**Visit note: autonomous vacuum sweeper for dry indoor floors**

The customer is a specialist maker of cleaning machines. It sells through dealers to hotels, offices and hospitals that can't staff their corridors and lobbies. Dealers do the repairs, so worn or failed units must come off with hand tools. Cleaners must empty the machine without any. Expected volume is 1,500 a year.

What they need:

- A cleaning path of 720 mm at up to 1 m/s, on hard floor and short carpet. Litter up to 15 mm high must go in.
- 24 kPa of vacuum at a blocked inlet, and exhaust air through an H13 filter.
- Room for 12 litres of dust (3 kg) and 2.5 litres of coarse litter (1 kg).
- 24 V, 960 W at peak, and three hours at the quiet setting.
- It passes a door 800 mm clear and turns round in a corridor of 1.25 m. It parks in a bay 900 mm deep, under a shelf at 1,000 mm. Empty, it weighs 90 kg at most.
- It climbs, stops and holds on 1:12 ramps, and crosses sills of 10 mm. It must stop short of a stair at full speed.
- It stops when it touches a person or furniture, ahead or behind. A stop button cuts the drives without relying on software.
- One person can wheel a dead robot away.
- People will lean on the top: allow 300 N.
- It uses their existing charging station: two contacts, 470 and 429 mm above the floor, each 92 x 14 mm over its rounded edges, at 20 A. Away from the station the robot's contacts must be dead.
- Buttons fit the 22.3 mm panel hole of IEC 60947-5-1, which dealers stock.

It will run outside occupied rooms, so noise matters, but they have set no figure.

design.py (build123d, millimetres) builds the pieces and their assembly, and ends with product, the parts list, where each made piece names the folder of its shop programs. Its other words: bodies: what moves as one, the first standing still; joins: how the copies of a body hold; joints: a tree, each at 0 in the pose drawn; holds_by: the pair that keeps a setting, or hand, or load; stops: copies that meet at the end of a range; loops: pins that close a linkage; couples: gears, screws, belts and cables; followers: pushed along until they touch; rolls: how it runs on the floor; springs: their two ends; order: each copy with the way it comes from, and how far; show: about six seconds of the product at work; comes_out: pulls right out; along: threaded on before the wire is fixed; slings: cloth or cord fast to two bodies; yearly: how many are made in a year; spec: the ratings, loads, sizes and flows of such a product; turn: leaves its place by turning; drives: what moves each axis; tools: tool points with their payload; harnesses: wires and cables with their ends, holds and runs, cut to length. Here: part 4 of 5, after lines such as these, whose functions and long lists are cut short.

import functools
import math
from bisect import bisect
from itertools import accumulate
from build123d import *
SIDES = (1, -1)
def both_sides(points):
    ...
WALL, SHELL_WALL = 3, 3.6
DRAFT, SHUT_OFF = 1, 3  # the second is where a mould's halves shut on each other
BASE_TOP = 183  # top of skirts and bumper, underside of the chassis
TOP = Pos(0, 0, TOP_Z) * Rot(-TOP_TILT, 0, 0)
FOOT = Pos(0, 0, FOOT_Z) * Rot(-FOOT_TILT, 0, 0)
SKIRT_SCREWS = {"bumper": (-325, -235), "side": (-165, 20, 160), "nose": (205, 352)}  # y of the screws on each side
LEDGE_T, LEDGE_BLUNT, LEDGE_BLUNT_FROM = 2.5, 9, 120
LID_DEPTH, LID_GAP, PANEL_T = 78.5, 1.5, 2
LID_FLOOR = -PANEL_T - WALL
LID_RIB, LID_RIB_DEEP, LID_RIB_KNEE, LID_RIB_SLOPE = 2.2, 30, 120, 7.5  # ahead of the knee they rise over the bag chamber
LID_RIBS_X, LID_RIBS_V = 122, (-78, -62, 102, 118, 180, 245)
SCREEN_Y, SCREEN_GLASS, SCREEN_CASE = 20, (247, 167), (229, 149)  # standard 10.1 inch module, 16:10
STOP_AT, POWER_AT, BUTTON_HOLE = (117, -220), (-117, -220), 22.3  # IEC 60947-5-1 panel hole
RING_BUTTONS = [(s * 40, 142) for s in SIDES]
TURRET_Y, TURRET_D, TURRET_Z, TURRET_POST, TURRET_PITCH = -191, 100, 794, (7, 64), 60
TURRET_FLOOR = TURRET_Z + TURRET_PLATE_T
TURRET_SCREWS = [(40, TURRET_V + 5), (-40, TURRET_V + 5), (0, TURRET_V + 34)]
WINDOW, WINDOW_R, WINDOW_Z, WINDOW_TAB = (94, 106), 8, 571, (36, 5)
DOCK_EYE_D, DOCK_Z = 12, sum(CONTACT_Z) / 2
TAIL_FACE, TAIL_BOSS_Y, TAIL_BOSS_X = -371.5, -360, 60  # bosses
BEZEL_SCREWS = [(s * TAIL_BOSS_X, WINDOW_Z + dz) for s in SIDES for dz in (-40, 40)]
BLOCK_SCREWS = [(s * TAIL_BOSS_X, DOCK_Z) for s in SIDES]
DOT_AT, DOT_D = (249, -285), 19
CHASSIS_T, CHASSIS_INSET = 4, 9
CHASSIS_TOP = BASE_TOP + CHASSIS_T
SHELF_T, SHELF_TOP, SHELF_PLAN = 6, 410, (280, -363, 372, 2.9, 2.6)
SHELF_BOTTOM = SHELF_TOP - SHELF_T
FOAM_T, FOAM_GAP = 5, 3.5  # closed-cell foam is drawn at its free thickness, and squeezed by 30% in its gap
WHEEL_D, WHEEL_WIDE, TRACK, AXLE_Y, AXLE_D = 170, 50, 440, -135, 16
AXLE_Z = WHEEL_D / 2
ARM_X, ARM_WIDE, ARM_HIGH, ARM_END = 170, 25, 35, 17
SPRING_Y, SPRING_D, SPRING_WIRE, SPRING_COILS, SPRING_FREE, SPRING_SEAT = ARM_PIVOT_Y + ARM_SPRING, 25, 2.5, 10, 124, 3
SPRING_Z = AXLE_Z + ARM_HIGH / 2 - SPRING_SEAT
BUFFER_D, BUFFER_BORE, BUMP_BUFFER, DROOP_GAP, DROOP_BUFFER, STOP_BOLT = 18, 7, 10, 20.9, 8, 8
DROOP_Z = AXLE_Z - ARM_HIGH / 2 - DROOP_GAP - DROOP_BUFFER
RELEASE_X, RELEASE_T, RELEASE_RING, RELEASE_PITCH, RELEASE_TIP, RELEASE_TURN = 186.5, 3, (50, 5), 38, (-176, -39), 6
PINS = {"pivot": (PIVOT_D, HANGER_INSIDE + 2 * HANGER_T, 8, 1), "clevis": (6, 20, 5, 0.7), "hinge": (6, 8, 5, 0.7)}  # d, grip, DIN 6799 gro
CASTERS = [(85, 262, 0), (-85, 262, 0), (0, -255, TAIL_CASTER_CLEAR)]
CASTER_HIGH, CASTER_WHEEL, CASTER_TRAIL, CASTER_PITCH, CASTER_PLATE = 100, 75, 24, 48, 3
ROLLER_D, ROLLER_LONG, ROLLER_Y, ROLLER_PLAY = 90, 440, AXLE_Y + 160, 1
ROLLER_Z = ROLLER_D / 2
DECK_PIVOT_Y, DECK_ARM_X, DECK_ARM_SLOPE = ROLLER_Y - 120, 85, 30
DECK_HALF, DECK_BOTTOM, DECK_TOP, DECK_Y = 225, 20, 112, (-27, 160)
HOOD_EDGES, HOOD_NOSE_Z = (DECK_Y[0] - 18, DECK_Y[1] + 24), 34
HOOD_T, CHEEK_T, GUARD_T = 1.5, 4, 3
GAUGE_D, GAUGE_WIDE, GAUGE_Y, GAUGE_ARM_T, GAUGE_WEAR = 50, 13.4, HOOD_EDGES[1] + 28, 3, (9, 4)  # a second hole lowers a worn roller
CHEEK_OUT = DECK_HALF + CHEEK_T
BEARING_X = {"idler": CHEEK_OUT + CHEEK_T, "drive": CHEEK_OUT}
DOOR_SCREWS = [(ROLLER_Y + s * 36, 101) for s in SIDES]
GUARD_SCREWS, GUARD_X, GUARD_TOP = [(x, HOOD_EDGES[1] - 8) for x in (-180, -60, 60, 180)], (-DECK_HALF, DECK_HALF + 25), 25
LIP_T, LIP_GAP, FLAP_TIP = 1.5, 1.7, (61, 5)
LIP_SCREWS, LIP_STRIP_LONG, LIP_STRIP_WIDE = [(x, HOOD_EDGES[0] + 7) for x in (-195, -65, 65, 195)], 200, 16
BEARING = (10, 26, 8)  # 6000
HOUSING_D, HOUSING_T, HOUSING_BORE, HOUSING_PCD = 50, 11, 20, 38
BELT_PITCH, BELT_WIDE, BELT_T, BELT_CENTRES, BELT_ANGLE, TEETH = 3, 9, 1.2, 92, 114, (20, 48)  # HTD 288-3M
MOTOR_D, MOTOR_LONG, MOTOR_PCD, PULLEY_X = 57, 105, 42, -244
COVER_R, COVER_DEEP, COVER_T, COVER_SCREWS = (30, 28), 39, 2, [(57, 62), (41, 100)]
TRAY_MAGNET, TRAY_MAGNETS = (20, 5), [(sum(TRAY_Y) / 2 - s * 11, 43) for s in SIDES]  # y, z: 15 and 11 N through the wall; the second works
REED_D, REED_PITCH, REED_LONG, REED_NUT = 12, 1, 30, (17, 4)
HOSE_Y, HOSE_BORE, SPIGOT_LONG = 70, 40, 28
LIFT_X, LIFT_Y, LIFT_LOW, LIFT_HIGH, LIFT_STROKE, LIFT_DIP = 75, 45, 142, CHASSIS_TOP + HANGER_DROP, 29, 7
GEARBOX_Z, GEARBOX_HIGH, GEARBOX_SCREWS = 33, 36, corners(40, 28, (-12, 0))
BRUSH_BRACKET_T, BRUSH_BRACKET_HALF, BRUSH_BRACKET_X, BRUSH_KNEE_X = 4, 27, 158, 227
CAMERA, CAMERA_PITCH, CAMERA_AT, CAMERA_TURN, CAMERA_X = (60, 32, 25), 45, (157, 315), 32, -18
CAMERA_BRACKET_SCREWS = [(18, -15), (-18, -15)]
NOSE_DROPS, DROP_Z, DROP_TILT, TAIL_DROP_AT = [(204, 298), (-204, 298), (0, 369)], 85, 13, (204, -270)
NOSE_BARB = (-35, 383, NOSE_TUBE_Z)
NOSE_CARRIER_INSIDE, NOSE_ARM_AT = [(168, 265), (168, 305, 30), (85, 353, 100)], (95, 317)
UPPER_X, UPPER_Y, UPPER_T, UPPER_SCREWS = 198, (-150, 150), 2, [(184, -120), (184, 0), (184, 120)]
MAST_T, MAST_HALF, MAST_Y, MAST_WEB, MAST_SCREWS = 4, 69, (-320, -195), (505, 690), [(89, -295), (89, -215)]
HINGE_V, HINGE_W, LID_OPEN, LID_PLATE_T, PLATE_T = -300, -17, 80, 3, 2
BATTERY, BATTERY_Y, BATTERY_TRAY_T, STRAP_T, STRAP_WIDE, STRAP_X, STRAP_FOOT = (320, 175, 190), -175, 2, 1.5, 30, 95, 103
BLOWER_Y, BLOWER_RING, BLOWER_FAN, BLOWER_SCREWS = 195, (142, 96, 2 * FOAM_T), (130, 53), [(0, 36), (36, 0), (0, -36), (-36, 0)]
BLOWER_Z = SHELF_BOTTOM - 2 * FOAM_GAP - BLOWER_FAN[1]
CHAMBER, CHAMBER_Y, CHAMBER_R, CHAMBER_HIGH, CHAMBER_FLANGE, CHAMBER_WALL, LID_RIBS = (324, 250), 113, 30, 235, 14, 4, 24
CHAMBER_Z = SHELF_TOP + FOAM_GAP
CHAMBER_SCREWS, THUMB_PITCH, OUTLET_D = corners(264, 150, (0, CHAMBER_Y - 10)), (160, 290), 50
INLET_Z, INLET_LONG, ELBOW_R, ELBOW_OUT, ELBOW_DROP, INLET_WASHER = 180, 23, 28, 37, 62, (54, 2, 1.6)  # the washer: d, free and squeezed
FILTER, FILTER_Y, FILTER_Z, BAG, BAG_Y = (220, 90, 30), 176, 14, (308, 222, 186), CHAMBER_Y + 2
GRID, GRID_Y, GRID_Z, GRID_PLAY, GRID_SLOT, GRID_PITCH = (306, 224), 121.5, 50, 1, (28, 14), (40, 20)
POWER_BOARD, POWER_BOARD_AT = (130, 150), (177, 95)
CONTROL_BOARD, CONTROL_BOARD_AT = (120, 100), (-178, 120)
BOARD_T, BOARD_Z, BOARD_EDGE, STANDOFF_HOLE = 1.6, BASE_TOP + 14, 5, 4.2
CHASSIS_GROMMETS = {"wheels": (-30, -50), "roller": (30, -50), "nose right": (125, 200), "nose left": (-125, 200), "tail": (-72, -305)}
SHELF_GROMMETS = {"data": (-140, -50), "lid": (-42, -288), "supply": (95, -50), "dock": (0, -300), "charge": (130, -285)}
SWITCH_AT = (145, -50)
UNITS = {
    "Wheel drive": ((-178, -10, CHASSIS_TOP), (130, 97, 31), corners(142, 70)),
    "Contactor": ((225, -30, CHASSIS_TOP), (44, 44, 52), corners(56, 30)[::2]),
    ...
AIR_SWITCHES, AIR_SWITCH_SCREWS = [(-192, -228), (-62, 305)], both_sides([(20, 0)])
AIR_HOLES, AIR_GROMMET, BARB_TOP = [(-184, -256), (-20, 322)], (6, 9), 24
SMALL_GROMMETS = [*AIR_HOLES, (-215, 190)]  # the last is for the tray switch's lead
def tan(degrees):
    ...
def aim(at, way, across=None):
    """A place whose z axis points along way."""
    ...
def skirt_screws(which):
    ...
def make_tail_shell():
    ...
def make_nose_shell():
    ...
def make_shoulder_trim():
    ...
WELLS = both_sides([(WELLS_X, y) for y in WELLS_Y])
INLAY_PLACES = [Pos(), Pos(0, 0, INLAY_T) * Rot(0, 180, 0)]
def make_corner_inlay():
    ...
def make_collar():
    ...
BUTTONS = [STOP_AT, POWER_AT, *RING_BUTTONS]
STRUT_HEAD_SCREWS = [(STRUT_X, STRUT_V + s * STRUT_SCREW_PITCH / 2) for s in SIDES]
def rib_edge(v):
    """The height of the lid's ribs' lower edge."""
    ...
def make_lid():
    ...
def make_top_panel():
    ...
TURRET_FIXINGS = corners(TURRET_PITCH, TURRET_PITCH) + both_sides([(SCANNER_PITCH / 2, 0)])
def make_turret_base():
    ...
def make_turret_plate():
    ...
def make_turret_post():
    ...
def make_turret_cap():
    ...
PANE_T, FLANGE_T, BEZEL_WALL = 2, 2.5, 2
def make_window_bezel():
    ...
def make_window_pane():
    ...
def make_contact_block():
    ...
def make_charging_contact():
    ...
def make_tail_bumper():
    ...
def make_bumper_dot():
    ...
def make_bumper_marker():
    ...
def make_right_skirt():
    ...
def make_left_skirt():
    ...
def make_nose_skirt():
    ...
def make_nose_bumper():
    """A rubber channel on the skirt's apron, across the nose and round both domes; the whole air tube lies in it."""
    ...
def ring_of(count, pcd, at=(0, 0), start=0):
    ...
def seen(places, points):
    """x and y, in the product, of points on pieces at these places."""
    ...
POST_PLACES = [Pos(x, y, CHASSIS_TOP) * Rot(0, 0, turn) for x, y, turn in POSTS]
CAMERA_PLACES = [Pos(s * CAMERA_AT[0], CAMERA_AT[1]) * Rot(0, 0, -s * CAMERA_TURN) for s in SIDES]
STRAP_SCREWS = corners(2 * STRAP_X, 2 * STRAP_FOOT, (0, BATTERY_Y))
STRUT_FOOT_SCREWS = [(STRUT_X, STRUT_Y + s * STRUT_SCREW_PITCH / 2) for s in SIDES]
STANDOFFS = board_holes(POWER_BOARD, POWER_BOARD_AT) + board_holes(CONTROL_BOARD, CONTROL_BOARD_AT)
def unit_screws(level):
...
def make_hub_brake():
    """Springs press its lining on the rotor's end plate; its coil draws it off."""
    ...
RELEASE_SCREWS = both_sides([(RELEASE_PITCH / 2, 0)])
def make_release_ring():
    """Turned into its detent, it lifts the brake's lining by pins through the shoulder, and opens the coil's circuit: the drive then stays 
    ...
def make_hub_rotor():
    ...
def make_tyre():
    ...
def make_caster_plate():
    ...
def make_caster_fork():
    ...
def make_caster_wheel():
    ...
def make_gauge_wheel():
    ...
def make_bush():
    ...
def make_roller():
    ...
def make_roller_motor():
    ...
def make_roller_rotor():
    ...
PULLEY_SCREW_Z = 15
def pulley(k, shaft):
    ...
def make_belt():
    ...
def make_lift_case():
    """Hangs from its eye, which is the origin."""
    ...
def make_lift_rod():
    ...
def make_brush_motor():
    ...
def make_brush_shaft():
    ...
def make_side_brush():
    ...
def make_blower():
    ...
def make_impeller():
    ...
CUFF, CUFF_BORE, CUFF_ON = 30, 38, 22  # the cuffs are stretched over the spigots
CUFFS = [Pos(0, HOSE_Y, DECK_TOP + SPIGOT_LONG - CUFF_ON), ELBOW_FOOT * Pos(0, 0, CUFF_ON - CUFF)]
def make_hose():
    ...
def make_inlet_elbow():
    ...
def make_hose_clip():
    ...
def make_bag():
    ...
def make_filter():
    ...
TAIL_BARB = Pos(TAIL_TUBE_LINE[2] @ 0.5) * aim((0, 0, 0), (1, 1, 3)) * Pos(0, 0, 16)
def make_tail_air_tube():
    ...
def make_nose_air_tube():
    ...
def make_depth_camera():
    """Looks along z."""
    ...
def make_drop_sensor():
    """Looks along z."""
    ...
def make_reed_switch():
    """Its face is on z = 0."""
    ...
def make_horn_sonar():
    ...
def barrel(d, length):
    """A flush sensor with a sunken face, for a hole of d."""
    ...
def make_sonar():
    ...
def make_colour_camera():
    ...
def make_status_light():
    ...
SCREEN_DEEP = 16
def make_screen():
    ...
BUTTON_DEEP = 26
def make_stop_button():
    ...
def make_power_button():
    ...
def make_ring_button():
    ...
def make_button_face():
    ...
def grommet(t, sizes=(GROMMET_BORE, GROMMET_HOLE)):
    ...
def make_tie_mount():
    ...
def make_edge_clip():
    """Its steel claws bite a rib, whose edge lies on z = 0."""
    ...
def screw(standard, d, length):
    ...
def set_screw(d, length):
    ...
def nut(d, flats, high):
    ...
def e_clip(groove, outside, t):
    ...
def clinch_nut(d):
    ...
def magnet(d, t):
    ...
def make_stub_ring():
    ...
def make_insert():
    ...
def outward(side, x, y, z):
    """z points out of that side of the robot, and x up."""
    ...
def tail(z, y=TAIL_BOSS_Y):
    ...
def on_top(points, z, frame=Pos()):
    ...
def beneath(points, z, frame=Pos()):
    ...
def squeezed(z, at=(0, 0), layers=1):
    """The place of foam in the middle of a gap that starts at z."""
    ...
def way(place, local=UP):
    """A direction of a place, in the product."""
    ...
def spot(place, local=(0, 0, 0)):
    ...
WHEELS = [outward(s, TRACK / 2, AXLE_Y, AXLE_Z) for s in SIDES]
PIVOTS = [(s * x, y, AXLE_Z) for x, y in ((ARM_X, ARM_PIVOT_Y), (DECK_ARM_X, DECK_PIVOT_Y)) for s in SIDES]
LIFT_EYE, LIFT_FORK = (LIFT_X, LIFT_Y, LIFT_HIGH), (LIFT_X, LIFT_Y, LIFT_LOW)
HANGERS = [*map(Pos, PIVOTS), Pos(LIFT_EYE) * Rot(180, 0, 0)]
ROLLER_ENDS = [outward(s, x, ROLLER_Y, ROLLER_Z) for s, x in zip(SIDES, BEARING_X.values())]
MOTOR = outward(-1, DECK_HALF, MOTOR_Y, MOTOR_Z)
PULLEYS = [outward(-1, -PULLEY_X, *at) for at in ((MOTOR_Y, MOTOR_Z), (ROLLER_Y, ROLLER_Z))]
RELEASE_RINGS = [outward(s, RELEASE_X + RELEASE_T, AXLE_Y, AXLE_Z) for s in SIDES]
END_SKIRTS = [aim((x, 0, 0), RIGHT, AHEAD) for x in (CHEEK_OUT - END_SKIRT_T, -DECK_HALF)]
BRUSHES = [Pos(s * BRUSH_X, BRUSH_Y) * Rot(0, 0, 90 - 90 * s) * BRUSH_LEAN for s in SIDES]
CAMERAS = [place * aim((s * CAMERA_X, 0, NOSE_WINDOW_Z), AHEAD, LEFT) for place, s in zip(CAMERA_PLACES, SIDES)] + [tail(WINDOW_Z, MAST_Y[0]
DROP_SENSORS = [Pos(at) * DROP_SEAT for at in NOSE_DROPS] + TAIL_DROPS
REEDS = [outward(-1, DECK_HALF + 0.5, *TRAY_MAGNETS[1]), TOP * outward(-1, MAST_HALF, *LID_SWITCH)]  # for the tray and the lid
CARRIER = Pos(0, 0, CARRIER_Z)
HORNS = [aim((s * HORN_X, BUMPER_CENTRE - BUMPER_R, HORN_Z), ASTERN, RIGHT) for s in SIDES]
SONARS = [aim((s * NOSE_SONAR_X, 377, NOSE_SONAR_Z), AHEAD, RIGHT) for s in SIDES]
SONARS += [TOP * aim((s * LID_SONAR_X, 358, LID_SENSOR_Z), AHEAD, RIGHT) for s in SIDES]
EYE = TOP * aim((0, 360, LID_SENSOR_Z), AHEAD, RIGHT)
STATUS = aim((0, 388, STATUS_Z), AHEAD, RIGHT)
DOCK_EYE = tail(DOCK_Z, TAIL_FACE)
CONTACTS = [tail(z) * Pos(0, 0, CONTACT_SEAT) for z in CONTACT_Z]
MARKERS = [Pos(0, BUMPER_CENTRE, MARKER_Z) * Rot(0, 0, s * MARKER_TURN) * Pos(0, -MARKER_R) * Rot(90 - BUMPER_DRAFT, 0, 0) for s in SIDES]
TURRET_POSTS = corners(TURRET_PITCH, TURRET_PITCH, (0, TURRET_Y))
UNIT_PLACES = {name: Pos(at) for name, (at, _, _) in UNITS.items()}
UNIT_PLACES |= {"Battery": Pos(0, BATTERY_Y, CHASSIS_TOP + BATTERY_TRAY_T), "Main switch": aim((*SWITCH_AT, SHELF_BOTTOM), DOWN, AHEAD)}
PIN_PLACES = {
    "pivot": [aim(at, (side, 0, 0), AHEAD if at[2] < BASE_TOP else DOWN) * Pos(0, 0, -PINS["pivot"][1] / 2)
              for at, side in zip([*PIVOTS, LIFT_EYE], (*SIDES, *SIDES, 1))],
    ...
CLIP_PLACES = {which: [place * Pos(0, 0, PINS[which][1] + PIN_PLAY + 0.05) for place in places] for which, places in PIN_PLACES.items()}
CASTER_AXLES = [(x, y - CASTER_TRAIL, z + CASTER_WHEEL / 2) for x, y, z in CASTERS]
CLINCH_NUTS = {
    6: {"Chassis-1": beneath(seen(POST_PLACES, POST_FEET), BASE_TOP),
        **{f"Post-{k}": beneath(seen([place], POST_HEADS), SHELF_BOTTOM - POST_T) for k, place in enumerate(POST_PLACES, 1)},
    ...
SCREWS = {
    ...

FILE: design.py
    "Shoulder screw M4x3": (("SHOULDER", 4, (3, 4)), {
        "belt cover": [outward(-1, CHEEK_OUT + WALL, y, z) for y, z in COVER_SCREWS],
        "blower box": on_top(BLOWER_SCREWS, CHASSIS_TOP + WALL, Pos(0, BLOWER_Y)),
        "mouth lip": beneath(LIP_SCREWS, DECK_BOTTOM - LIP_T - STRAP_T),
        "collar": on_top(WELLS, WALL - LEDGE_T, FOOT)}),

    "Shoulder screw M3x2.5": (("SHOULDER", 3, (2.5, 7)), {"turret": beneath(TURRET_FIXINGS, TURRET_Z - LEDGE_T, Pos(0, TURRET_Y))}),
    "Screw M4x6": (("ISO7380", 4, 6), {"strut head": beneath(STRUT_HEAD_SCREWS, LID_FLOOR - LID_PLATE_T - PLATE_T, TOP)}),
    "Screw M4x8": (("ISO7380", 4, 8), {
        "straps": on_top(STRAP_SCREWS, CHASSIS_TOP + STRAP_T),
        "guard": beneath(GUARD_SCREWS, HOOD_NOSE_Z - GUARD_T),
        **{f"release {k}": beneath(RELEASE_SCREWS, -RELEASE_T, place) for k, place in enumerate(RELEASE_RINGS, 1)},
        "low units": on_top(unit_screws(CHASSIS_TOP), CHASSIS_TOP + 2),
        "high units": on_top(unit_screws(SHELF_TOP) + STRUT_FOOT_SCREWS + both_sides(UPPER_SCREWS), SHELF_TOP + 2)}),
    "Terminal screw": (("ISO7380", 4, 5), {"terminals": [contact * Rot(180, 0, 0) for contact in CONTACTS]}),
    "Screw M4x10": (("ISO7380", 4, 10), {
        "roller motor": [outward(-1, CHEEK_OUT, y, z) for y, z in MOTOR_SCREWS],
        "camera brackets": on_top(seen(CAMERA_PLACES, CAMERA_BRACKET_SCREWS), CHASSIS_TOP),
        "mast": on_top(both_sides(MAST_SCREWS), SHELF_TOP + MAST_T)}),
    "Screw M4x16": (("ISO7380", 4, 16), {
        **{f"bearing {k}": on_top(ring_of(3, HOUSING_PCD), HOUSING_T, place) for k, place in enumerate(ROLLER_ENDS, 1)},
        "chamber": on_top(CHAMBER_SCREWS, CHAMBER_Z + CHAMBER_WALL)}),
    "Screw M3x10": (("ISO7380", 3, 10), {
        f"brush motor {k}": beneath(GEARBOX_SCREWS, GEARBOX_Z - BRUSH_BRACKET_T, place) for k, place in enumerate(BRUSHES, 1)}),
    "Screw M3x8": (("ISO7380", 3, 8), {
        "boards": on_top(STANDOFFS, BOARD_Z + BOARD_T),
        **{f"camera {k}": beneath(both_sides([(CAMERA_PITCH / 2, 0)]), -t, place) for k, (place, t) in enumerate(zip(CAMERAS, (PLATE_T, PLATE_T, MAST_T)), 1)},
        **{f"drop sensor {k}": beneath(DROP_SCREWS, -PLATE_T if k <= len(NOSE_DROPS) else -CHASSIS_T, place) for k, place in enumerate(DROP_SENSORS, 1)}}),
    "Tapping screw 4.2": (("TAPPING", 4.2, 13), {
        **{f"{which} skirt": on_top(skirt_screws(which), CHASSIS_TOP) for which in SKIRT_SCREWS},
        "turret base": beneath(TURRET_SCREWS, LID_FLOOR, TOP)}),
    "Tapping screw 2.9": (("TAPPING", 2.9, 9.5), {"tail fittings": beneath(BEZEL_SCREWS + BLOCK_SCREWS, -FLANGE_T, tail(0))}),
}


def screws(piece):
    size, groups = SCREWS[piece]
    return placed(screw(*size), [place for places in groups.values() for place in places])


def placed(part, places):
    return [place * part for place in places]


# ---------------------------------------------------------------- wiring
# Rails
#   VBAT   24 V, 60 A fuse: battery, main fuse, main switch, contactor (Battery leads, Switch leads)
#   VMOT   24 V, 40 A: contactor to power board J1
#   VLOG   24 V, 5 A fuse at the end of a sleeved tap of 85: from ahead of the contactor to J2 (Logic feed)
#   VSTOP  24 V from VLOG, 1.1 A resettable fuse: power button and both contacts of the stop button (Lid, Mast and Nose loom)
#   STOP   from the first contact: the contactor's coil (Coil leads) and the wheel drive's first safe-torque-off input (Wheel bus)
#   VBRAKE from the second contact, 0.7 A: the only supply of the brakes' coils, and the second safe-torque-off input (Wheel bus)
#          so the button itself takes the torque off and drops the brakes, whatever the blower feeds into VMOT as it runs down
#   V12    5 A converter on the power board: computer and router; the computer gives USB 5 V
#          the power button starts it through ENABLE; the controller holds it on, and lets go when the computer has shut down
#   +12V   from V12, 1.1 A resettable fuse: control board, scanner, sensors, lights
#   CHARGE 20 A, 30 A fuse: the contacts, through an ideal diode, to the battery's own charge port (Contact leads, Charge leads)
#          the diode keeps the bare contacts dead; the dock's voltage wakes the BMS, so a flat robot charges with all its logic off
# Loads
#   hub motors, encoders and brakes: wheel drive, 15 A fuse, J4 (Wheel supply, Wheel bus, Hub motor 1 and 2)
#   blower: its own driver, 30 A fuse, J3 and J6 (Blower leads); roller motor: its own driver, 7.5 A fuse, J5 (Roller leads)
#   side brushes: a DRV8871 with current limit and a resettable fuse each, J7, the left one reversed (Nose loom)
#   lift: DRV8871, J8 (Lift leads); one 4 A fuse for it and the side brushes
#   sonars (RS485), drop sensors, air switches, dock sensor, buttons, status light: control board (Nose, Tail, Mast and Lid loom)
#   reed switches: with the tray out or the lid ajar the controller opens the contactor (Tray lead, Mast loom)
#   tilt sensor: on the control board itself; down a ramp the controller caps the speed at 0.8 m/s
#   cameras, screen, scanner's data, router: computer (Nose loom, Lid loom, Tail camera, Router link)

# The nets on each socket of the two boards, from pin 1 on
SONAR_BUS = "+12V GND A B"
LINK = "+12V GND BLOW_PWM ROLL_PWM BRUSH1_PWM BRUSH2_PWM LIFT_UP LIFT_DOWN COIL_ON SENSE VSTOP STOP ENABLE"
LID_KEYS, LID_SENSORS = "VSTOP STOP VSTOP VBRAKE VSTOP POWER_KEY +12V GND KEY1 +12V GND KEY2", f"{SONAR_BUS} {SONAR_BUS} +12V GND"
POWER_PINS = {"J1": "GND VMOT", "J2": "GND VBAT", "J3": "GND VBLOW", "J4": "GND VWHEEL", "J5": "VROLL GND ROLL_PWM", "J6": "BLOW_PWM GND",
              "J7": "BRUSH1_A BRUSH1_B BRUSH2_B BRUSH2_A", "J8": "LIFT_A LIFT_B", "J9": "STOP COIL", "J10": "V12 GND V12 GND", "J11": LINK}
CONTROL_PINS = {"J1": LINK, "J2": "CAN_H CAN_L GND STOP VBRAKE", "J3": "TXD RXD GND", "J4": f"{SONAR_BUS} +12V GND DROP1 {SONAR_BUS} +12V GND DROP2 +12V LIGHT",
                "J5": f"{SONAR_BUS} {SONAR_BUS} +12V GND DOCK BUMP1 GND", "J6": "BUMP2 GND +12V GND DROP3", "J7": LID_KEYS, "J8": f"{LID_SENSORS} LID GND",
                "J10": "TRAY GND", "J11": "+12V GND DROP4 +12V GND DROP5 GND A B"}
NETS = {f"P{ref[1:]}": nets for ref, nets in POWER_PINS.items()} | {f"C{ref[1:]}": nets for ref, nets in CONTROL_PINS.items()}
NETS |= {"phases": "U V W", "encoder": "+5V GND HALL_U HALL_V HALL_W ENC_A ENC_B", "brake": "VBRAKE BRAKE", "inline": f"{LID_KEYS} {LID_SENSORS}"}
HEAVY, THREADED = "AWG8 silicone", {"fitted_in_place": True, "keyed": "label"}  # these housings go on after the wires are threaded

# Tie mounts: the copy that carries each, and its place, with x along the bundle
TIES = {name: (host, frame * aim((x, y, z), out, along)) for host, frame, z, out, mounts in (
    ("Chassis-1", Pos(), CHASSIS_TOP, UP, {"supply1": (45, -12, RIGHT), "supply2": (-45, -12, RIGHT), "roller": (82, -42, RIGHT), "nose1": (84, 160, AHEAD),
                                           "nose2": (-84, 160, AHEAD),
                                           "cross": (0, 122, RIGHT), "tail1": (-268, -5, AHEAD), "tail2": (-235, -95, (1, -1, 0)), "tail3": (-177, -180, AHEAD),
                                           "tail4": (-135, -292, RIGHT), "tail5": (135, -294, RIGHT), "tail6": (-20, -290, RIGHT),
                                           "charge": (112, -316, RIGHT)}),
    ("Chassis-1", Pos(), BASE_TOP, DOWN, {"hub1": (30, -115, AHEAD), "hub2": (-36, -115, AHEAD), "low1": (145, 262, AHEAD), "low2": (-145, 262, AHEAD),
                                          "low3": (-58, 322, RIGHT)}),
    ("Shelf-1", Pos(), SHELF_BOTTOM, DOWN, {"twelve": (95, 25, AHEAD), "data": (-110, 50, AHEAD), "shelf1": (-125, -255, (-1, 1, 0)),
                                            "shelf2": (-162, -105, AHEAD), "shelf3": (-170, 20, AHEAD)}),
    ("Mast-1", Pos(), 600, RIGHT, {"mast": (-MAST_HALF, -228, UP)}),
    ("Mast-1", Pos(), 650, LEFT, {"neck": (-MAST_HALF - MAST_T, -212, UP)}),
    ("Lid plate-1", TOP, LID_FLOOR - LID_PLATE_T, DOWN, {"lid1": (-48, -135, AHEAD)}),
    ("Lid-1", TOP, LID_FLOOR, DOWN, {"lid5": (50, -96, RIGHT), "lid6": (-92, 272, (1, 1, 0)), "lid7": (-128, -112, (-1, -1, 0))}),
) for name, (x, y, along) in mounts.items()}
# Edge clips on the lid's ribs, likewise
EDGE_CLIPS = {name: TOP * Pos(x, v, rib_edge(v)) * Rot(LID_RIB_SLOPE * (v > LID_RIB_KNEE), 0, 0) * aim((0, 0, 0), DOWN, AHEAD)
              for name, x, v in (("lid2", -LID_RIBS_X, -10), ("lid3", -LID_RIBS_X, 85), ("lid4", -LID_RIBS_X, 200))}
MOUNTS = {name: (f"Tie mount-{k}", place) for k, (name, (_, place)) in enumerate(TIES.items(), 1)}
MOUNTS |= {name: (f"Edge clip-{k}", place) for k, (name, place) in enumerate(EDGE_CLIPS.items(), 1)}


def ties(**bundles):
    """Holds at the mounts named, for bundles of these diameters."""
    return {name: {"tie": MOUNTS[name][0], "at": spot(MOUNTS[name][1], (0, 0, 5 + d / 2)), "along": way(MOUNTS[name][1], RIGHT)} for name, d in bundles.items()}


def on_boards(*names):
    """P3 is J3 of the power board, C3 is J3 of the control board."""
    return {name: {"board": {"P": "Power board-1", "C": "Control board-1"}[name[0]], "ref": f"J{name[1:]}", "keyed": "label"}
            | (THREADED if name in ("C4", "C5") else {}) for name in names}


def lead(on, place, at, out=DOWN, row=RIGHT, by="lead"):
    return {"on": on, "by": by, "at": spot(place, at), "out": way(place, out), "row": way(place, row)}


def plug(piece, socket, number=1):
    by, at, out, row = SOCKETS[piece][socket]
    several = {"Depth camera": CAMERAS, "Brush motor": BRUSHES, "Sonar": SONARS, "Status light": [STATUS]}
    return lead(f"{piece}-{number}", UNIT_PLACES.get(piece) or several[piece][number - 1], at, out, row, by)


def stud(piece, side, out, lift=0):
    return lead(f"{piece}-1", UNIT_PLACES[piece], (side * STUD_PITCH[piece] / 2, 0, UNITS[piece][1][2] + lift), out, UP, "ring M5")


def fan(source, size, amps, **counts):
    """Wires from the pins of a plug, in turn, to so many pins of each end."""
    pins = [f"{end}.{k + 1}" for end, count in counts.items() for k in range(count)]
    colours = ("white", "yellow", "blue", "green", "grey")
    return [[net, f"{source}.{k}", pin, f"{size} {'black' if net == 'GND' else 'red' if net[0] in '+V' and net[1:] else colours[k % 5]}", amps]
            for k, (net, pin) in enumerate(zip(NETS[source].split(), pins), 1)]


def moved_on(wires, pins):
    """The same wires, so many pins further along the end that they go to."""
    return [[net, start, f"{end.split('.')[0]}.{k + pins}", *rest] for k, (net, start, end, *rest) in enumerate(wires, 1)]


def covered(cover, *via):
    return {"via": list(via), "cover": cover}


def harness(name, after, ends, holds, runs, wires=(), cables=()):
    return {"name": name, "after": after, "ends": ends, "holds": holds, "runs": runs, "wires": list(wires), "cables": list(cables)}


def ready(kind, d, start, end, amps=0):
    return {"kind": kind, "d": d, "from": start, "to": end} | ({"amps": amps} if amps else {})


def fork(at, along):
    return {"at": at, "along": along}


def inline(by, at, out, mate):
    """One half of a plug pair, where two sub-assemblies part."""
    return {"inline": {"by": by, "at": at, "out": out, "row": AHEAD, "mates": f"{mate}.inline"}}


CHARGE_PAIR, LID_PAIR = ("XT60", (*SHELF_GROMMETS["charge"], 450)), ("Micro-Fit 2x11", (-45, -285, 480))


def hub_harness(k, side):
    y, x, rise = (-8, -24, 295) if side > 0 else (-42, -36, 245)
    ends = {"motor": lead(f"Hub stator-{k}", WHEELS[k - 1], (0, 0, AXLE_END))}
    ends |= {name: plug("Wheel drive", f"{name} {k}") | THREADED for name in ("phases", "encoder", "brake")}
    wires = (fan("phases", "AWG16 silicone", 6, motor=3) + moved_on(fan("encoder", "AWG26 silicone", 0.05, motor=7), 3)
             + moved_on(fan("brake", "AWG26 silicone", 0.35, motor=2), 10))
    return harness(f"Hub motor {k}", "Wheel drive-1", ends, ties(**{f"hub{k}": 8}) | {"y": fork((-120, y, 290), RIGHT)},
                   [covered("sleeve", "motor", 190, (side * 105, -142, 92), (side * 55, -160, 140), f"hub{k}", rise, (x, -68, 163), (x, -50, 190),
                            (x - 15, y / 2 - 25, 265), "y"),
                    ["y", 85, "phases"], ["y", 140, (-190, y, 280), "encoder"], ["y", 170, (-210, y, 288), "brake"]], wires)


def nose_runs(k, side):
    """From one corner's sensors and brush motor, through the window of the camera bracket and the grommet."""
    def near(x, y, z):
        return spot(CAMERA_PLACES[k - 1], (side * x, y, z))

    return [covered("twisted", f"sonar{k}", 110, near(-25, 10, 158), near(-7, -2, 162), f"low{k}"), [f"camera{k}", 100, near(-2, -2, 155), f"low{k}"],
            [f"drop{k}", 150, (side * 195, 275, 110), (side * 160, 282, 155), f"low{k}"],
            covered("twisted", f"brush{k}", 150, (side * 182, 245, 120), (side * 172, 278, 155), (side * 153, 283, 168), f"low{k}"),
            covered("tape", f"low{k}", 190, (side * 136, 222, 160), (side * 125, 200, 186), (side * 108, 198, 222), (side * 88, 186, 212), f"nose{k}", 121,
                    (side * 65, 126, 200), "cross")]


def air_line(name, k, tube_end, length, *points):
    x, y = AIR_SWITCHES[k - 1]
    hole = AIR_HOLES[k - 1]
    ends = {"tube": tube_end, "switch": lead(f"Air switch-{k}", Pos(x, y, CHASSIS_TOP), (0, 0, BARB_TOP), UP, by="fitting")}
    return harness(name, "Air switch-1", ends, {},
                   [["tube", length, *points, (*hole, 160), (*hole, 205), ((x + hole[0]) / 2, (y + hole[1]) / 2, 245), "switch"]],
                   cables=[ready("PU hose 4x2.5", 4, "tube", "switch")])


SONAR_PLUGS = [plug("Sonar", "bus", k) for k in (1, 2, 3, 4)]
DROP_PLUGS = [lead(f"Drop sensor-{k}", place, (0, 0, 0), by="JST PH 3") for k, place in enumerate(DROP_SENSORS, 1)]
AIR_SWITCH_LEADS = [lead(f"Air switch-{k}", Pos(*at, CHASSIS_TOP), (0, -14, 12), ASTERN) for k, at in enumerate(AIR_SWITCHES, 1)]
BUTTON_LEADS = {name: lead(on, TOP, (*at, -PANEL_T - BUTTON_DEEP), out, AHEAD, "solder") for name, on, at, out in zip(
    ("stop", "power", "key1", "key2"), ("Stop button-1", "Power button-1", "Ring button-1", "Ring button-2"), (STOP_AT, POWER_AT, *RING_BUTTONS),
    (DOWN, DOWN, (-1, 0, -0.4), (-1, 0, -0.4)))}

HARNESSES = [
    harness("Battery leads", "Power board-1", on_boards("P1")
            | {"battery": plug("Battery", "out"), "fuse": stud("Main fuse", -1, AHEAD), "contactor": stud("Contactor", -1, LEFT)}, {},
            [["battery", 230, (165, -30, 335), (192, -68, 290), (197, -85, 228), "fuse"],
             ["battery", 215, (128, -25, 312), (130, -50, 255), (150, -52, 210), "P1"],
             ["contactor", 135, (182, -36, 250), (168, -58, 232), (170, -35, 208), "P1"]],
            [["VBAT", "battery.1", "fuse.1", f"{HEAVY} red", 35], ["GND", "battery.2", "P1.1", f"{HEAVY} black", 35],
             ["VMOT", "contactor.1", "P1.2", f"{HEAVY} red", 33]]),
    harness("Switch leads", "@shelf", {"fuse": stud("Main fuse", 1, AHEAD), "contactor": stud("Contactor", 1, RIGHT)}
            | {name: lead("Main switch-1", UNIT_PLACES["Main switch"], (s * 25, 0, 14), (0, 1, 0.5), (s, 0, 0), "ring M5")
               for name, s in (("in", -1), ("out", 1))}, {},
            [["fuse", 230, (227, -85, 228), (222, -76, 320), "in"], ["contactor", 220, (268, -28, 275), (235, -24, 345), "out"]],
            [["VBAT", "fuse.1", "in.1", f"{HEAVY} red", 35], ["VBAT", "out.1", "contactor.1", f"{HEAVY} red", 35]]),
    harness("Logic feed", "@shelf", on_boards("P2") | {"contactor": stud("Contactor", 1, AHEAD, 1.5)}, {},
            [covered("sleeve", "contactor", 85, (232, 22, 250), "P2")], [["VBAT", "contactor.1", "P2.2", "AWG16 silicone red", 3.2]]),
    harness("Coil leads", "Power board-1", on_boards("P9") | {"coil": lead("Contactor-1", UNIT_PLACES["Contactor"], (-15, 22, 42), AHEAD)}, {},
            [["coil", 50, "P9"]], fan("P9", "AWG22", 0.15, coil=2)),
    harness("Charge leads", "@shelf", {"battery": plug("Battery", "charge"), "anode": stud("Charge diode", 1, AHEAD), "out": stud("Charge fuse", -1, LEFT)}
            | inline(*CHARGE_PAIR, DOWN, "Contact leads"), {},
            [["battery", 145, (-42, -312, 255), (-25, -318, 212), "out"], ["battery", 275, (-10, -308, 310), (105, -290, 355), "inline"],
             ["anode", 300, (196, -212, 250), (180, -265, 330), (135, -285, 370), "inline"]],
            [["DOCK+", "inline.2", "anode.1", "AWG12 silicone red", 20], ["CHARGE", "out.1", "battery.2", "AWG12 silicone red", 20],
             ["GND", "inline.1", "battery.1", "AWG12 silicone black", 20]]),
    harness("Diode link", "Charge diode-1", {"cathode": stud("Charge diode", -1, (-0.3, -1, 0)), "fuse": stud("Charge fuse", 1, RIGHT)}, ties(charge=5),
            [["cathode", 112, (165, -298, 212), "charge", 60, "fuse"]], [["CHARGE", "cathode.1", "fuse.1", "AWG12 silicone red", 20]]),
    harness("Contact leads", "Terminal screw-1", inline(*CHARGE_PAIR, UP, "Charge leads")
            | {f"contact{k}": lead(f"Terminal screw-{k}", place, (0, 0, 0), (1, 0, -0.5), DOWN, "ring M4") for k, place in enumerate(CONTACTS, 1)}, {},
            [["inline", 205, (122, -305, 515), (65, -338, 480), "contact1"], ["inline", 205, (118, -305, 500), (65, -338, 440), "contact2"]],
            [["DOCK+", "contact1.1", "inline.2", "AWG12 silicone red", 20], ["GND", "contact2.1", "inline.1", "AWG12 silicone black", 20]]),
    harness("Wheel supply", "Power board-1", on_boards("P4") | {"drive": plug("Wheel drive", "supply")}, ties(supply1=6, supply2=6),
            [["P4", 170, (118, 25, 250), (98, -8, 208), "supply1", 95, "supply2", 155, (-88, 5, 212), (-105, 22, 258), "drive"]],
            fan("P4", "AWG16 silicone", 8, drive=2)),
    harness("Wheel bus", "Control board-1", on_boards("C2") | {"drive": plug("Wheel drive", "bus")}, {},
            [covered("twisted", "C2", 105, (-220, 50, 250), "drive")], fan("C2", "AWG24", 0.7, drive=5)),
    hub_harness(1, 1), hub_harness(2, -1),
    harness("Roller leads", "Power board-1", on_boards("P5") | {"motor": lead("Roller motor-1", MOTOR, (0, 0, -MOTOR_LONG))}, ties(roller=6),
            [covered("sleeve", "motor", 275, (-60, -18, 128), (10, -45, 140), (30, -50, 185), (48, -46, 212), "roller", 220, (112, -25, 225), (135, 40, 275),
                     "P5")], fan("P5", "AWG18 silicone", 4, motor=3)),
    harness("Lift leads", "Power board-1", on_boards("P8") | {"motor": lead("Lift actuator-1", Pos(LIFT_EYE), (13, -25, -18), RIGHT, AHEAD)}, {},
            [covered("twisted", "motor", 135, (106, 40, 275), (112, 85, 255), "P8")], fan("P8", "AWG22 silicone", 0.5, motor=2)),
    harness("Blower leads", "Blower-1", on_boards("P3", "P6")
            | {name: lead("Blower-1", Pos(0, BLOWER_Y, BLOWER_Z), (BLOWER_FAN[0] / 2, 0, z), RIGHT, AHEAD) for name, z in (("motor", 15), ("speed", 30))}, {},
            [["motor", 190, (105, 185, 345), (122, 145, 280), "P3"], covered("twisted", "speed", 235, (115, 170, 360), (121, 122, 270), "P6")],
            fan("P3", "AWG12 silicone", 23, motor=2) + fan("P6", "AWG26", 0.01, speed=2)),
    harness("Computer supply", "Computer-1", on_boards("P10") | {"computer": plug("Computer", "supply"), "router": plug("Router", "supply")}, ties(twelve=6)
            | {"y": fork((92, -80, 475), (0, -1, 1))},
            [covered("tape", "P10", 270, (180, 75, 320), (115, 75, 385), "twelve", 170, (95, -15, 385), (95, -48, 402), (95, -55, 440), "y"),
             ["y", 210, (80, -140, 550), (45, -160, 580), "computer"], ["y", 100, (100, -120, 488), "router"]],
            fan("P10", "AWG18", 3, computer=2, router=2)),
    harness("Router link", "Computer-1", {"computer": plug("Computer", "router"), "router": plug("Router", "net")}, {},
            [["computer", 110, (115, -150, 500), "router"]], cables=[ready("Cat6", 4, "computer", "router")]),
    harness("Tail camera", "@mast", {"computer": plug("Computer", "tail"), "camera": plug("Depth camera", "data", 3)}, {},
            [["camera", 155, (5, -310, 490), "computer"]], cables=[ready("USB cable", 3.5, "camera", "computer", 0.4)]),
    harness("Nose loom", "Computer-1",
            on_boards("P7", "P11", "C1", "C3", "C4", "C6")
            | {"serial": plug("Computer", "control"), "light": plug("Status light", "supply"), "air": AIR_SWITCH_LEADS[1], "drop3": DROP_PLUGS[2]}
            | {f"{name}{k}": end for k in (1, 2) for name, end in (
                ("sonar", SONAR_PLUGS[k - 1]), ("camera", plug("Depth camera", "data", k)), ("usb", plug("Computer", f"nose {k}")),
                ("drop", DROP_PLUGS[k - 1]), ("brush", plug("Brush motor", "supply", k)))},
            ties(low1=7, low2=7, low3=3, nose1=7, nose2=7, cross=10, data=7) | {"y": fork((-140, -52, 428), UP)},
            [*nose_runs(1, 1), *nose_runs(2, -1), ["low3", 160, (-80, 338, 168), (-95, 345, 164), (-120, 310, 168), "low2"],
             ["light", 100, (-20, 345, 165), "low3"], ["drop3", 130, (-15, 350, 115), (-36, 335, 160), "low3"],
             ["air", 140, (-74, 230, 195), "nose2"],
             covered("twisted", "cross", 245, (60, 120, 225), (140, 172, 255), "P7"), covered("tape", "cross", 190, (60, 120, 215), (115, 158, 240), "P11"),
             covered("tape", "cross", 160, (-60, 116, 210), (-108, 112, 235), "C1"), covered("tape", "nose2", 140, (-95, 135, 215), (-135, 155, 240), "C4"),
             covered("tape", "nose2", 210, (-95, 132, 222), (-180, 150, 255), "C6"),
             ["nose2", 265, (-86, 125, 240), (-105, 100, 370), "data"], covered("twisted", "C3", 230, (-135, 85, 300), (-115, 85, 385), "data"),
             ["data", 150, (-125, -10, 380), (-140, -50, 402), "y"], ["y", 110, (-136, -68, 490), "usb1"], ["y", 80, "usb2"],
             ["y", 100, (-120, -80, 458), "serial"]],
            fan("P7", "AWG22", 0.8, brush1=2, brush2=2) + fan("P11", "AWG22", 0.8, C1=13) + fan("C3", "AWG26", 0.01, serial=3)
            + fan("C4", "AWG26", 0.05, sonar1=4, drop1=3, sonar2=4, drop2=3, light=2) + fan("C6", "AWG26", 0.02, air=2, drop3=3),
            [ready("USB cable", 3.5, f"camera{k}", f"usb{k}", 0.4) for k in (1, 2)]),
    harness("Tail loom", "@shelf",
            on_boards("C5", "C11") | {"dock": lead("Dock sensor-1", DOCK_EYE, (0, 0, -SONAR_LONG), by="JST PH 3"), "air": AIR_SWITCH_LEADS[0]}
            | {"bms": plug("Battery", "data")} | {f"drop{k}": DROP_PLUGS[k - 1] for k in (4, 5)}
            | {f"horn{k}": lead(f"Horn sonar-{k}", place, (0, 0, -26), by="JST PH 4") for k, place in enumerate(HORNS, 1)},
            ties(tail1=5, tail2=5, tail3=5, tail4=5, tail5=3, tail6=3) | {"y": fork((-68, -322, 158), AHEAD)},
            [covered("tape", "C5", 150, (-250, 80, 235), "tail1", 105, "tail2", 110, "tail3", 140, (-170, -228, 200), (-165, -272, 197), "tail4", 120,
                     (-90, -302, 210), (-72, -305, 185), "y"),
             ["air", 105, (-190, -272, 205), (-165, -290, 202), "tail4"],
             ["tail4", 345, (-85, -315, 260), (-10, -312, 380), (-6, -304, 410), (-5, -315, 442), "dock"],
             covered("tape", "C11", 200, (-256, 115, 245), (-268, 45, 215), "tail1"), covered("twisted", "tail4", 125, (-108, -300, 235), "bms"),
             ["drop5", 120, (-190, -288, 218), "tail4"], ["tail4", 125, (-72, -280, 200), "tail6", 160, "tail5", 110, (190, -285, 218), "drop4"],
             covered("twisted", "y", 150, (-40, -342, 140), (30, -342, 150), "horn1"), covered("twisted", "y", 50, "horn2")],
            fan("C5", "AWG26", 0.05, horn1=4, horn2=4, dock=3, air=2) + fan("C11", "AWG26", 0.02, drop4=3, drop5=3, bms=3)),
    harness("Tray lead", "Control board-1", on_boards("C10") | {"reed": lead("Reed switch-1", REEDS[0], (0, 0, REED_LONG), UP)}, {},
            [covered("sleeve", "reed", 295, (-270, 146, 80), (-245, 180, 125), (*SMALL_GROMMETS[2], 165), (*SMALL_GROMMETS[2], 205), (-205, 175, 240), "C10")],
            fan("C10", "AWG26 flex", 0.01, reed=2)),
    harness("Mast loom", "@mast", on_boards("C7", "C8") | inline(*LID_PAIR, DOWN, "Lid loom")
            | {"reed": lead("Reed switch-2", REEDS[1], (0, 0, REED_LONG), UP)},
            ties(shelf1=8, shelf2=8, shelf3=8, neck=3) | {"y": fork((*SHELF_GROMMETS["lid"], 418), UP)},
            [["inline", 60, "y"], covered("tape", "y", 125, (-60, -288, 384), "shelf1", 165, "shelf2", 130, "shelf3"),
             covered("tape", "shelf3", 235, (-188, 72, 360), "C7"), covered("tape", "shelf3", 230, (-163, 72, 360), "C8"),
             ["reed", 170, spot(TOP, (-104, -140, -38)), spot(TOP, (-83, -195, -55)), "neck", 285, (-78, -192, 580), (-62, -200, 545), (-62, -262, 455), "y"]],
            fan("C7", "AWG24", 0.7, inline=12) + moved_on(fan("C8", "AWG26", 0.25, inline=10), 12) + fan("C8", "AWG26", 0.01, inline=10, reed=2)[10:]),
    harness("Lid loom", "@lid",
            inline(*LID_PAIR, UP, "Mast loom") | BUTTON_LEADS
            | {"sonar1": SONAR_PLUGS[2], "sonar2": SONAR_PLUGS[3], "eye": lead("Colour camera-1", EYE, (0, 0, -SONAR_LONG)),
               "screen": lead("Touch screen-1", TOP, (-45, SCREEN_Y - 45, -SCREEN_DEEP)),
               "scanner": lead("Laser scanner-1", Pos(), (0, TURRET_Y - 3, TURRET_FLOOR), by="RJ45"),
               "scanner_supply": lead("Laser scanner-1", Pos(), (0, TURRET_Y + 10, TURRET_FLOOR), by="JST PH 2")}
            | {f"{name}_port": plug("Computer", name) for name in ("eye", "screen", "scanner")},
            ties(mast=12, lid1=12, lid2=8, lid3=8, lid4=6, lid5=4, lid6=6, lid7=3),
            [covered("braid", "mast", 372, (-56, -235, 665), (-52, -280, 720), (-50, -245, 755), "lid1"),
             covered("tape", "lid1", 165, spot(TOP, (-65, -80, -46)), "lid2", 97, "lid3", 117, "lid4", 86, "lid6"), covered("tape", "mast", 135, "inline"),
             *[["mast", 170, (x, -250, 520), f"{name}_port"] for name, x in (("eye", -52), ("screen", -38), ("scanner", -22))],
             covered("tape", "lid1", 125, spot(TOP, (-20, -98, -18)), "lid5", 190, spot(TOP, (105, -115, -30)), spot(TOP, (115, -195, -52)), "stop"),
             ["lid1", 112, spot(TOP, (-78, -96, -18)), "lid7", 145, spot(TOP, (-128, -190, -50)), "power"],  # tied clear of the mast's finger
             ["lid1", 145, spot(TOP, (-46, -65, -52)), "screen"],
             ["lid1", 240, spot(TOP, (-38, -95, -34)), spot(TOP, (-10, -120, -68)), spot(TOP, (0, -180, -50)), "scanner"],
             ["lid1", 170, spot(TOP, (-28, -98, -26)), spot(TOP, (-10, -165, -30)), "scanner_supply"],
             ["lid3", 195, spot(TOP, (-85, 128, -44)), spot(TOP, (-5, 135, -42)), "key1"], ["lid3", 120, spot(TOP, (-100, 130, -42)), "key2"],
             covered("twisted", "lid6", 200, "sonar1"), covered("twisted", "lid6", 85, "sonar2"), ["lid6", 130, "eye"]],
            fan("inline", "AWG26 flex", 0.7, stop=4, power=2, key1=3, key2=3, sonar1=4, sonar2=4, scanner_supply=2),
            [ready("USB cable", 3.5, "eye", "eye_port", 0.2), ready("USB cable", 4, "screen", "screen_port", 1),
             ready("Cat6", 4, "scanner", "scanner_port")]),
    air_line("Tail air line", 1, lead("Tail air tube-1", CARRIER * TAIL_BARB, (0, 0, 0), UP, by="fitting"), 290, (-262, -250, 140), (-215, -250, 132)),
    air_line("Nose air line", 2, lead("Nose air tube-1", Pos(), NOSE_BARB, ASTERN, by="fitting"), 290, (-30, 338, 70)),
]


if __name__ == "__main__":
    assembly = Compound(children=[
        Pos() * make_chassis(),  # Chassis-1
        *placed(make_hanger(), HANGERS),  # Hanger
        *placed(make_caster_pedestal(), [Pos(at) * Pos(0, 0, CASTER_HIGH) for at in CASTERS[:2]]),  # Caster pedestal
        Pos(CASTERS[2]) * Pos(0, 0, CASTER_HIGH) * make_tail_pedestal(),  # Tail pedestal-1
        *placed(make_carrier_arm(), CARRIER_ARM_PLACES),  # Carrier arm
        CARRIER * make_bumper_carrier(),  # Bumper carrier-1
        *placed(make_nose_arm(), on_top(both_sides([NOSE_ARM_AT]), NOSE_CARRIER_TOP)),  # Nose arm
        Pos(0, 0, NOSE_CARRIER_Z) * make_nose_carrier(),  # Nose carrier-1
        *placed(make_drop_bracket(), map(Pos, NOSE_DROPS)),  # Drop bracket
        Pos(0, BATTERY_Y, CHASSIS_TOP) * make_battery_tray(),  # Battery tray-1
        *placed(make_battery_strap(), on_top(both_sides([(STRAP_X, BATTERY_Y)]), CHASSIS_TOP)),  # Battery strap
        *placed(make_battery_pad(), [squeezed(CHASSIS_TOP + BATTERY_TRAY_T + BATTERY[2], (s * STRAP_X, BATTERY_Y)) for s in SIDES]),  # Battery pad
        Pos(0, BLOWER_Y, BASE_TOP) * make_exhaust_baffle(),  # Exhaust baffle-1
        *placed(make_post(), POST_PLACES),  # Post
        *placed(clinch_nut(6), sum(CLINCH_NUTS[6].values(), [])),  # Clinch nut M6
        *placed(clinch_nut(4), sum(CLINCH_NUTS[4].values(), [])),  # Clinch nut M4
        Pos() * make_shelf(),  # Shelf-1
        Pos() * make_right_wall(),  # Right wall-1
        Pos() * make_left_wall(),  # Left wall-1
        Pos() * make_mast(),  # Mast-1

        *placed(make_wheel_arm(), map(Pos, PIVOTS[:2])),  # Wheel arm
        *placed(make_bush(), [aim(at, (s, 0, 0)) * Pos(0, 0, ARM_WIDE / 2) for at in PIVOTS for s in SIDES]),  # Bush
        *placed(make_pivot_pin(), PIN_PLACES["pivot"]),  # Pivot pin
        *placed(e_clip(8, 16, 1), CLIP_PLACES["pivot"]),  # Pivot clip
        *placed(make_hub_stator(), WHEELS),  # Hub stator
        *placed(make_hub_brake(), WHEELS),  # Hub brake
        *placed(make_release_ring(), RELEASE_RINGS),  # Release ring
        *placed(make_release_lever(), on_top(both_sides([(RELEASE_X + RELEASE_T / 2, AXLE_Y)]), AXLE_Z)),  # Release lever
        *placed(make_hub_rotor(), WHEELS),  # Hub rotor
        *placed(make_tyre(), WHEELS),  # Tyre
        *placed(nut(AXLE_D, 24, 8), [wheel * Pos(0, 0, ARM_FACE - ARM_WIDE - 8) for wheel in WHEELS]),  # Axle nut
        *placed(set_screw(8, 12), on_top(both_sides([(ARM_X, AXLE_Y)]), AXLE_Z + AXLE_FLAT + 12)),  # Axle set screw

        *placed(make_wheel_spring(), on_top(both_sides([(ARM_X, SPRING_Y)]), SPRING_Z)),  # Wheel spring
        *placed(make_stop_sleeve(), on_top(both_sides([(ARM_X, SPRING_Y)]), SPRING_Z + BUMP_BUFFER)),  # Stop sleeve
        *placed(make_bump_buffer(), on_top(both_sides([(ARM_X, SPRING_Y)]), SPRING_Z)),  # Bump buffer
        *placed(make_droop_buffer(), on_top(both_sides([(ARM_X, SPRING_Y)]), DROOP_Z)),  # Droop buffer
        *placed(tube(16, 8.4, 1.6), on_top(both_sides([(ARM_X, SPRING_Y)]), DROOP_Z - 1.6)),  # Stop washer
        *placed(nut(STOP_BOLT, 13, 6.8), on_top(both_sides([(ARM_X, SPRING_Y)]), CHASSIS_TOP)),  # Stop nut
        *placed(make_caster_plate(), map(Pos, CASTERS)),  # Caster plate
        *placed(make_caster_fork(), map(Pos, CASTERS)),  # Caster fork
        *placed(make_caster_wheel(), [aim(at, RIGHT) for at in CASTER_AXLES]),  # Caster wheel

        Pos() * make_deck_hood(),  # Deck hood-1
        Pos(-CHEEK_OUT, 0, 0) * make_drive_cheek(),  # Drive cheek-1
        Pos(DECK_HALF, 0, 0) * make_tray_cheek(),  # Tray cheek-1
        Pos(CHEEK_OUT, 0, 0) * make_roller_door(),  # Roller door-1
        *placed(screw("DIN653", 4, 10), [outward(1, BEARING_X["idler"], y, z) for y, z in DOOR_SCREWS]),  # Door screw
        *placed(make_deck_arm(), [Pos(at) * Rot(-DECK_ARM_SLOPE, 0, 0) for at in PIVOTS[2:]]),  # Deck arm
        Pos(0, HOSE_Y, DECK_TOP) * make_spigot(),  # Spigot-1
        Pos(LIFT_X, LIFT_Y, DECK_TOP) * make_lift_lug(),  # Lift lug-1
        Pos() * make_guard(),  # Guard-1
        Pos() * make_pickup_flap(),  # Pickup flap-1
        Pos() * make_mouth_lip(),  # Mouth lip-1
        *placed(make_lip_strip(), [Pos(0, 0, DECK_BOTTOM - LIP_T - STRAP_T), Pos(0, 0, DECK_BOTTOM - LIP_T) * Rot(0, 180, 0)]),  # Lip strip
        *placed(make_end_skirt(), END_SKIRTS),  # End skirt
        *placed(make_gauge_arm(), on_top(both_sides([((PINS["clevis"][1] - GAUGE_ARM_T) / 2, 0)]), 0)),  # Gauge arm
        aim(GAUGE_AXLE, RIGHT) * make_gauge_wheel(),  # Gauge wheel-1
        Pos() * make_tray(),  # Tray-1
        *placed(magnet(*TRAY_MAGNET), [aim((TRAY_MAGNET_X, *at), (1, 0, tan(TRAY_DRAFT))) for at in TRAY_MAGNETS]),  # Tray magnet
        *placed(make_reed_switch(), REEDS),  # Reed switch
        *placed(nut(REED_D, *REED_NUT), [place * Pos(0, 0, z) for place, z in zip(REEDS, (CHEEK_T - 0.5, MAST_T))]),  # Reed nut
        outward(1, 0, ROLLER_Y, ROLLER_Z) * make_roller(),  # Roller brush-1
        ROLLER_ENDS[0] * make_idler_stub(),  # Idler stub-1
        ROLLER_ENDS[0] * Pos(0, 0, DOG_RING_Z) * make_stub_ring(),  # Stub ring-1
        ROLLER_ENDS[1] * make_drive_stub(),  # Drive stub-1
        *placed(make_bearing_housing(), ROLLER_ENDS),  # Bearing housing
        *placed(tube(15.1, BEARING[0], BEARING[2]), ROLLER_ENDS),  # Inner ring
        *placed(tube(BEARING[1], 15.3, BEARING[2]), ROLLER_ENDS),  # Outer ring
        MOTOR * make_roller_motor(),  # Roller motor-1
        MOTOR * make_roller_rotor(),  # Roller rotor-1
        PULLEYS[0] * pulley(0, 8),  # Motor pulley-1
        PULLEYS[1] * pulley(1, BEARING[0]),  # Roller pulley-1
        *placed(set_screw(4, 5), [place * aim((flat + 5, 0, PULLEY_SCREW_Z), RIGHT) for place, flat in zip(PULLEYS, (3.5, 4))]),  # Pulley set screw
        Pos(PULLEY_X - 1.5 - BELT_WIDE, 0, 0) * make_belt(),  # Belt-1
        aim((-CHEEK_OUT, 0, 0), RIGHT, AHEAD) * make_belt_cover(),  # Belt cover-1
        Pos(LIFT_EYE) * make_lift_case(),  # Lift actuator-1
        Pos(LIFT_FORK) * make_lift_rod(),  # Lift rod-1
        *placed(make_clevis_pin(), PIN_PLACES["clevis"]),  # Clevis pin
        *placed(make_hinge_pin(), PIN_PLACES["hinge"]),  # Hinge pin
        *placed(e_clip(5, 11, 0.7), CLIP_PLACES["clevis"] + CLIP_PLACES["hinge"]),  # Small clip

        Pos() * make_brush_bracket(),  # Brush bracket-1
        Pos() * make_left_brush_bracket(),  # Left brush bracket-1
        *placed(make_brush_motor(), BRUSHES),  # Brush motor
        *placed(make_brush_shaft(), BRUSHES),  # Brush shaft
        *placed(make_side_brush(), BRUSHES),  # Side brush

        Pos() * make_hose(),  # Suction hose-1
        *placed(tube(HOSE_BORE + 3, CUFF_BORE, CUFF), CUFFS),  # Hose cuff
        *placed(make_hose_clip(), [cuff * Pos(0, 0, z) for cuff, z in zip(CUFFS, (6, 15))]),  # Hose clip
        INLET * make_inlet_elbow(),  # Inlet elbow-1
        INLET * Pos(0, 0, -INLET_WASHER[1]) * tube(INLET_WASHER[0], HOSE_BORE, INLET_WASHER[1]),  # Inlet washer-1
        INLET * Pos(0, 0, CHAMBER_WALL * (1 + tan(DRAFT))) * nut(HOSE_BORE, 46, 6),  # Inlet nut-1
        Pos(0, 0, SHELF_TOP) * make_floor_gasket(),  # Floor gasket-1
        Pos(0, 0, CHAMBER_Z) * make_bag_chamber(),  # Bag chamber-1
        *placed(make_insert(), on_top(THUMB_SCREWS, CHAMBER_Z + CHAMBER_HIGH)),  # Insert
        Pos(0, 0, CHAMBER_Z + CHAMBER_HIGH) * make_chamber_seal(),  # Chamber seal-1
        Pos(0, 0, CHAMBER_Z + CHAMBER_HIGH + FOAM_GAP) * make_chamber_lid(),  # Chamber lid-1
        *placed(screw("DIN653", 5, 16), on_top(THUMB_SCREWS, CHAMBER_Z + CHAMBER_HIGH + FOAM_GAP + CHAMBER_WALL)),  # Thumb screw
        Pos(0, GRID_Y, CHAMBER_Z + GRID_Z) * make_bag_grid(),  # Bag grid-1
        Pos(0, 0, CHAMBER_Z + GRID_Z + PLATE_T) * make_bag(),  # Dust bag-1
        Pos(0, FILTER_Y, CHAMBER_Z + FILTER_Z) * make_filter(),  # Fine filter-1
        Pos(0, FILTER_Y, CHAMBER_Z + FILTER_Z + (FILTER[2] - FOAM_T) / 2) * make_filter_seal(),  # Filter seal-1
        Pos(0, BLOWER_Y, CHASSIS_TOP) * make_blower_box(),  # Blower box-1
        Pos(0, BLOWER_Y, CHASSIS_TOP + WALL) * make_sound_lining(),  # Sound lining-1
        *placed(make_blower_ring(), [squeezed(z - 2 * FOAM_GAP, (0, BLOWER_Y), 2) for z in (BLOWER_Z, SHELF_BOTTOM)]),  # Blower ring
        Pos(0, BLOWER_Y, BLOWER_Z) * make_blower(),  # Blower-1
        Pos(0, BLOWER_Y, BLOWER_Z) * make_impeller(),  # Impeller-1

        UNIT_PLACES["Battery"] * make_battery(),  # Battery-1
        UNIT_PLACES["Main fuse"] * make_main_fuse(),  # Main fuse-1
        UNIT_PLACES["Main switch"] * make_main_switch(),  # Main switch-1
        aim((*SWITCH_AT, SHELF_BOTTOM + SWITCH_NECK), UP, AHEAD) * make_switch_knob(),  # Switch knob-1
        UNIT_PLACES["Charge fuse"] * make_main_fuse(),  # Charge fuse-1
        UNIT_PLACES["Charge diode"] * make_charge_diode(),  # Charge diode-1
        UNIT_PLACES["Contactor"] * make_contactor(),  # Contactor-1
        UNIT_PLACES["Wheel drive"] * make_wheel_drive(),  # Wheel drive-1
        UNIT_PLACES["Computer"] * make_computer(),  # Computer-1
        UNIT_PLACES["Router"] * make_router(),  # Router-1
        Pos(*POWER_BOARD_AT, BOARD_Z) * make_power_board(),  # Power board-1
        Pos(*CONTROL_BOARD_AT, BOARD_Z) * make_control_board(),  # Control board-1
        *placed(tube(STANDOFF_HOLE, 3, BOARD_Z - BASE_TOP), on_top(STANDOFFS, BASE_TOP)),  # Standoff
        *placed(make_air_switch(), on_top(AIR_SWITCHES, CHASSIS_TOP)),  # Air switch
        CARRIER * make_tail_air_tube(),  # Tail air tube-1
        Pos() * make_nose_air_tube(),  # Nose air tube-1
        *placed(make_depth_camera(), CAMERAS),  # Depth camera
        *placed(make_drop_sensor(), DROP_SENSORS),  # Drop sensor
        CAMERA_PLACES[0] * make_camera_bracket(),  # Camera bracket-1
        CAMERA_PLACES[1] * make_left_camera_bracket(),  # Left camera bracket-1
        *placed(make_horn_sonar(), HORNS),  # Horn sonar
        *placed(make_sonar(), SONARS),  # Sonar
        EYE * make_colour_camera(),  # Colour camera-1
        DOCK_EYE * barrel(DOCK_EYE_D, SONAR_LONG),  # Dock sensor-1
        STATUS * make_status_light(),  # Status light-1
        *placed(grommet(CHASSIS_T), on_top(CHASSIS_GROMMETS.values(), CHASSIS_TOP)),  # Chassis grommet
        *placed(grommet(SHELF_T), on_top(SHELF_GROMMETS.values(), SHELF_TOP)),  # Shelf grommet
        *placed(grommet(CHASSIS_T, AIR_GROMMET), on_top(SMALL_GROMMETS, CHASSIS_TOP)),  # Small grommet
        *placed(make_tie_mount(), [place for _, place in TIES.values()]),  # Tie mount
        *placed(make_edge_clip(), EDGE_CLIPS.values()),  # Edge clip

        Pos() * make_tail_shell(),  # Tail shell-1
        Pos() * make_nose_shell(),  # Nose shell-1
        FOOT * make_shoulder_trim(),  # Shoulder trim-1
        FOOT * make_collar(),  # Collar-1
        *placed(make_corner_inlay(), [FOOT * place for place in INLAY_PLACES]),  # Corner inlay
        tail(WINDOW_Z) * make_window_bezel(),  # Window bezel-1
        tail(WINDOW_Z, TAIL_FACE + PANE_T) * make_window_pane(),  # Window pane-1
        tail(DOCK_Z) * make_contact_block(),  # Contact block-1
        *placed(make_charging_contact(), CONTACTS),  # Charging contact
        Pos() * make_tail_bumper(),  # Tail bumper-1
        *placed(make_bumper_dot(), on_top(both_sides([DOT_AT]), BASE_TOP)),  # Bumper dot
        *placed(make_bumper_marker(), MARKERS),  # Bumper marker
        Pos() * make_right_skirt(),  # Right skirt-1
        Pos() * make_left_skirt(),  # Left skirt-1
        Pos() * make_nose_skirt(),  # Nose skirt-1
        Pos() * make_nose_bumper(),  # Nose bumper-1

        TOP * make_lid(),  # Lid-1
        TOP * make_top_panel(),  # Top panel-1
        TOP * make_lid_plate(),  # Lid plate-1
        TOP * Pos(0, SCREEN_Y) * make_screen(),  # Touch screen-1
        TOP * Pos(*STOP_AT, -PANEL_T) * make_stop_button(),  # Stop button-1
        TOP * Pos(*POWER_AT, -PANEL_T) * make_power_button(),  # Power button-1
        *placed(make_ring_button(), on_top(RING_BUTTONS, -PANEL_T, TOP)),  # Ring button
        *placed(make_button_face(), on_top(RING_BUTTONS, -PANEL_T, TOP)),  # Button face
        *placed(nut(22, 27, 4), beneath(BUTTONS, LID_FLOOR, TOP) + on_top([SWITCH_AT], SHELF_TOP)),  # Panel nut
        TOP * make_turret_base(),  # Turret base-1
        Pos(0, TURRET_Y, TURRET_Z) * make_turret_plate(),  # Turret plate-1
        *placed(make_turret_post(), on_top(TURRET_POSTS, TURRET_FLOOR)),  # Turret post
        Pos(0, TURRET_Y, TURRET_FLOOR + TURRET_POST[1]) * make_turret_cap(),  # Turret cap-1
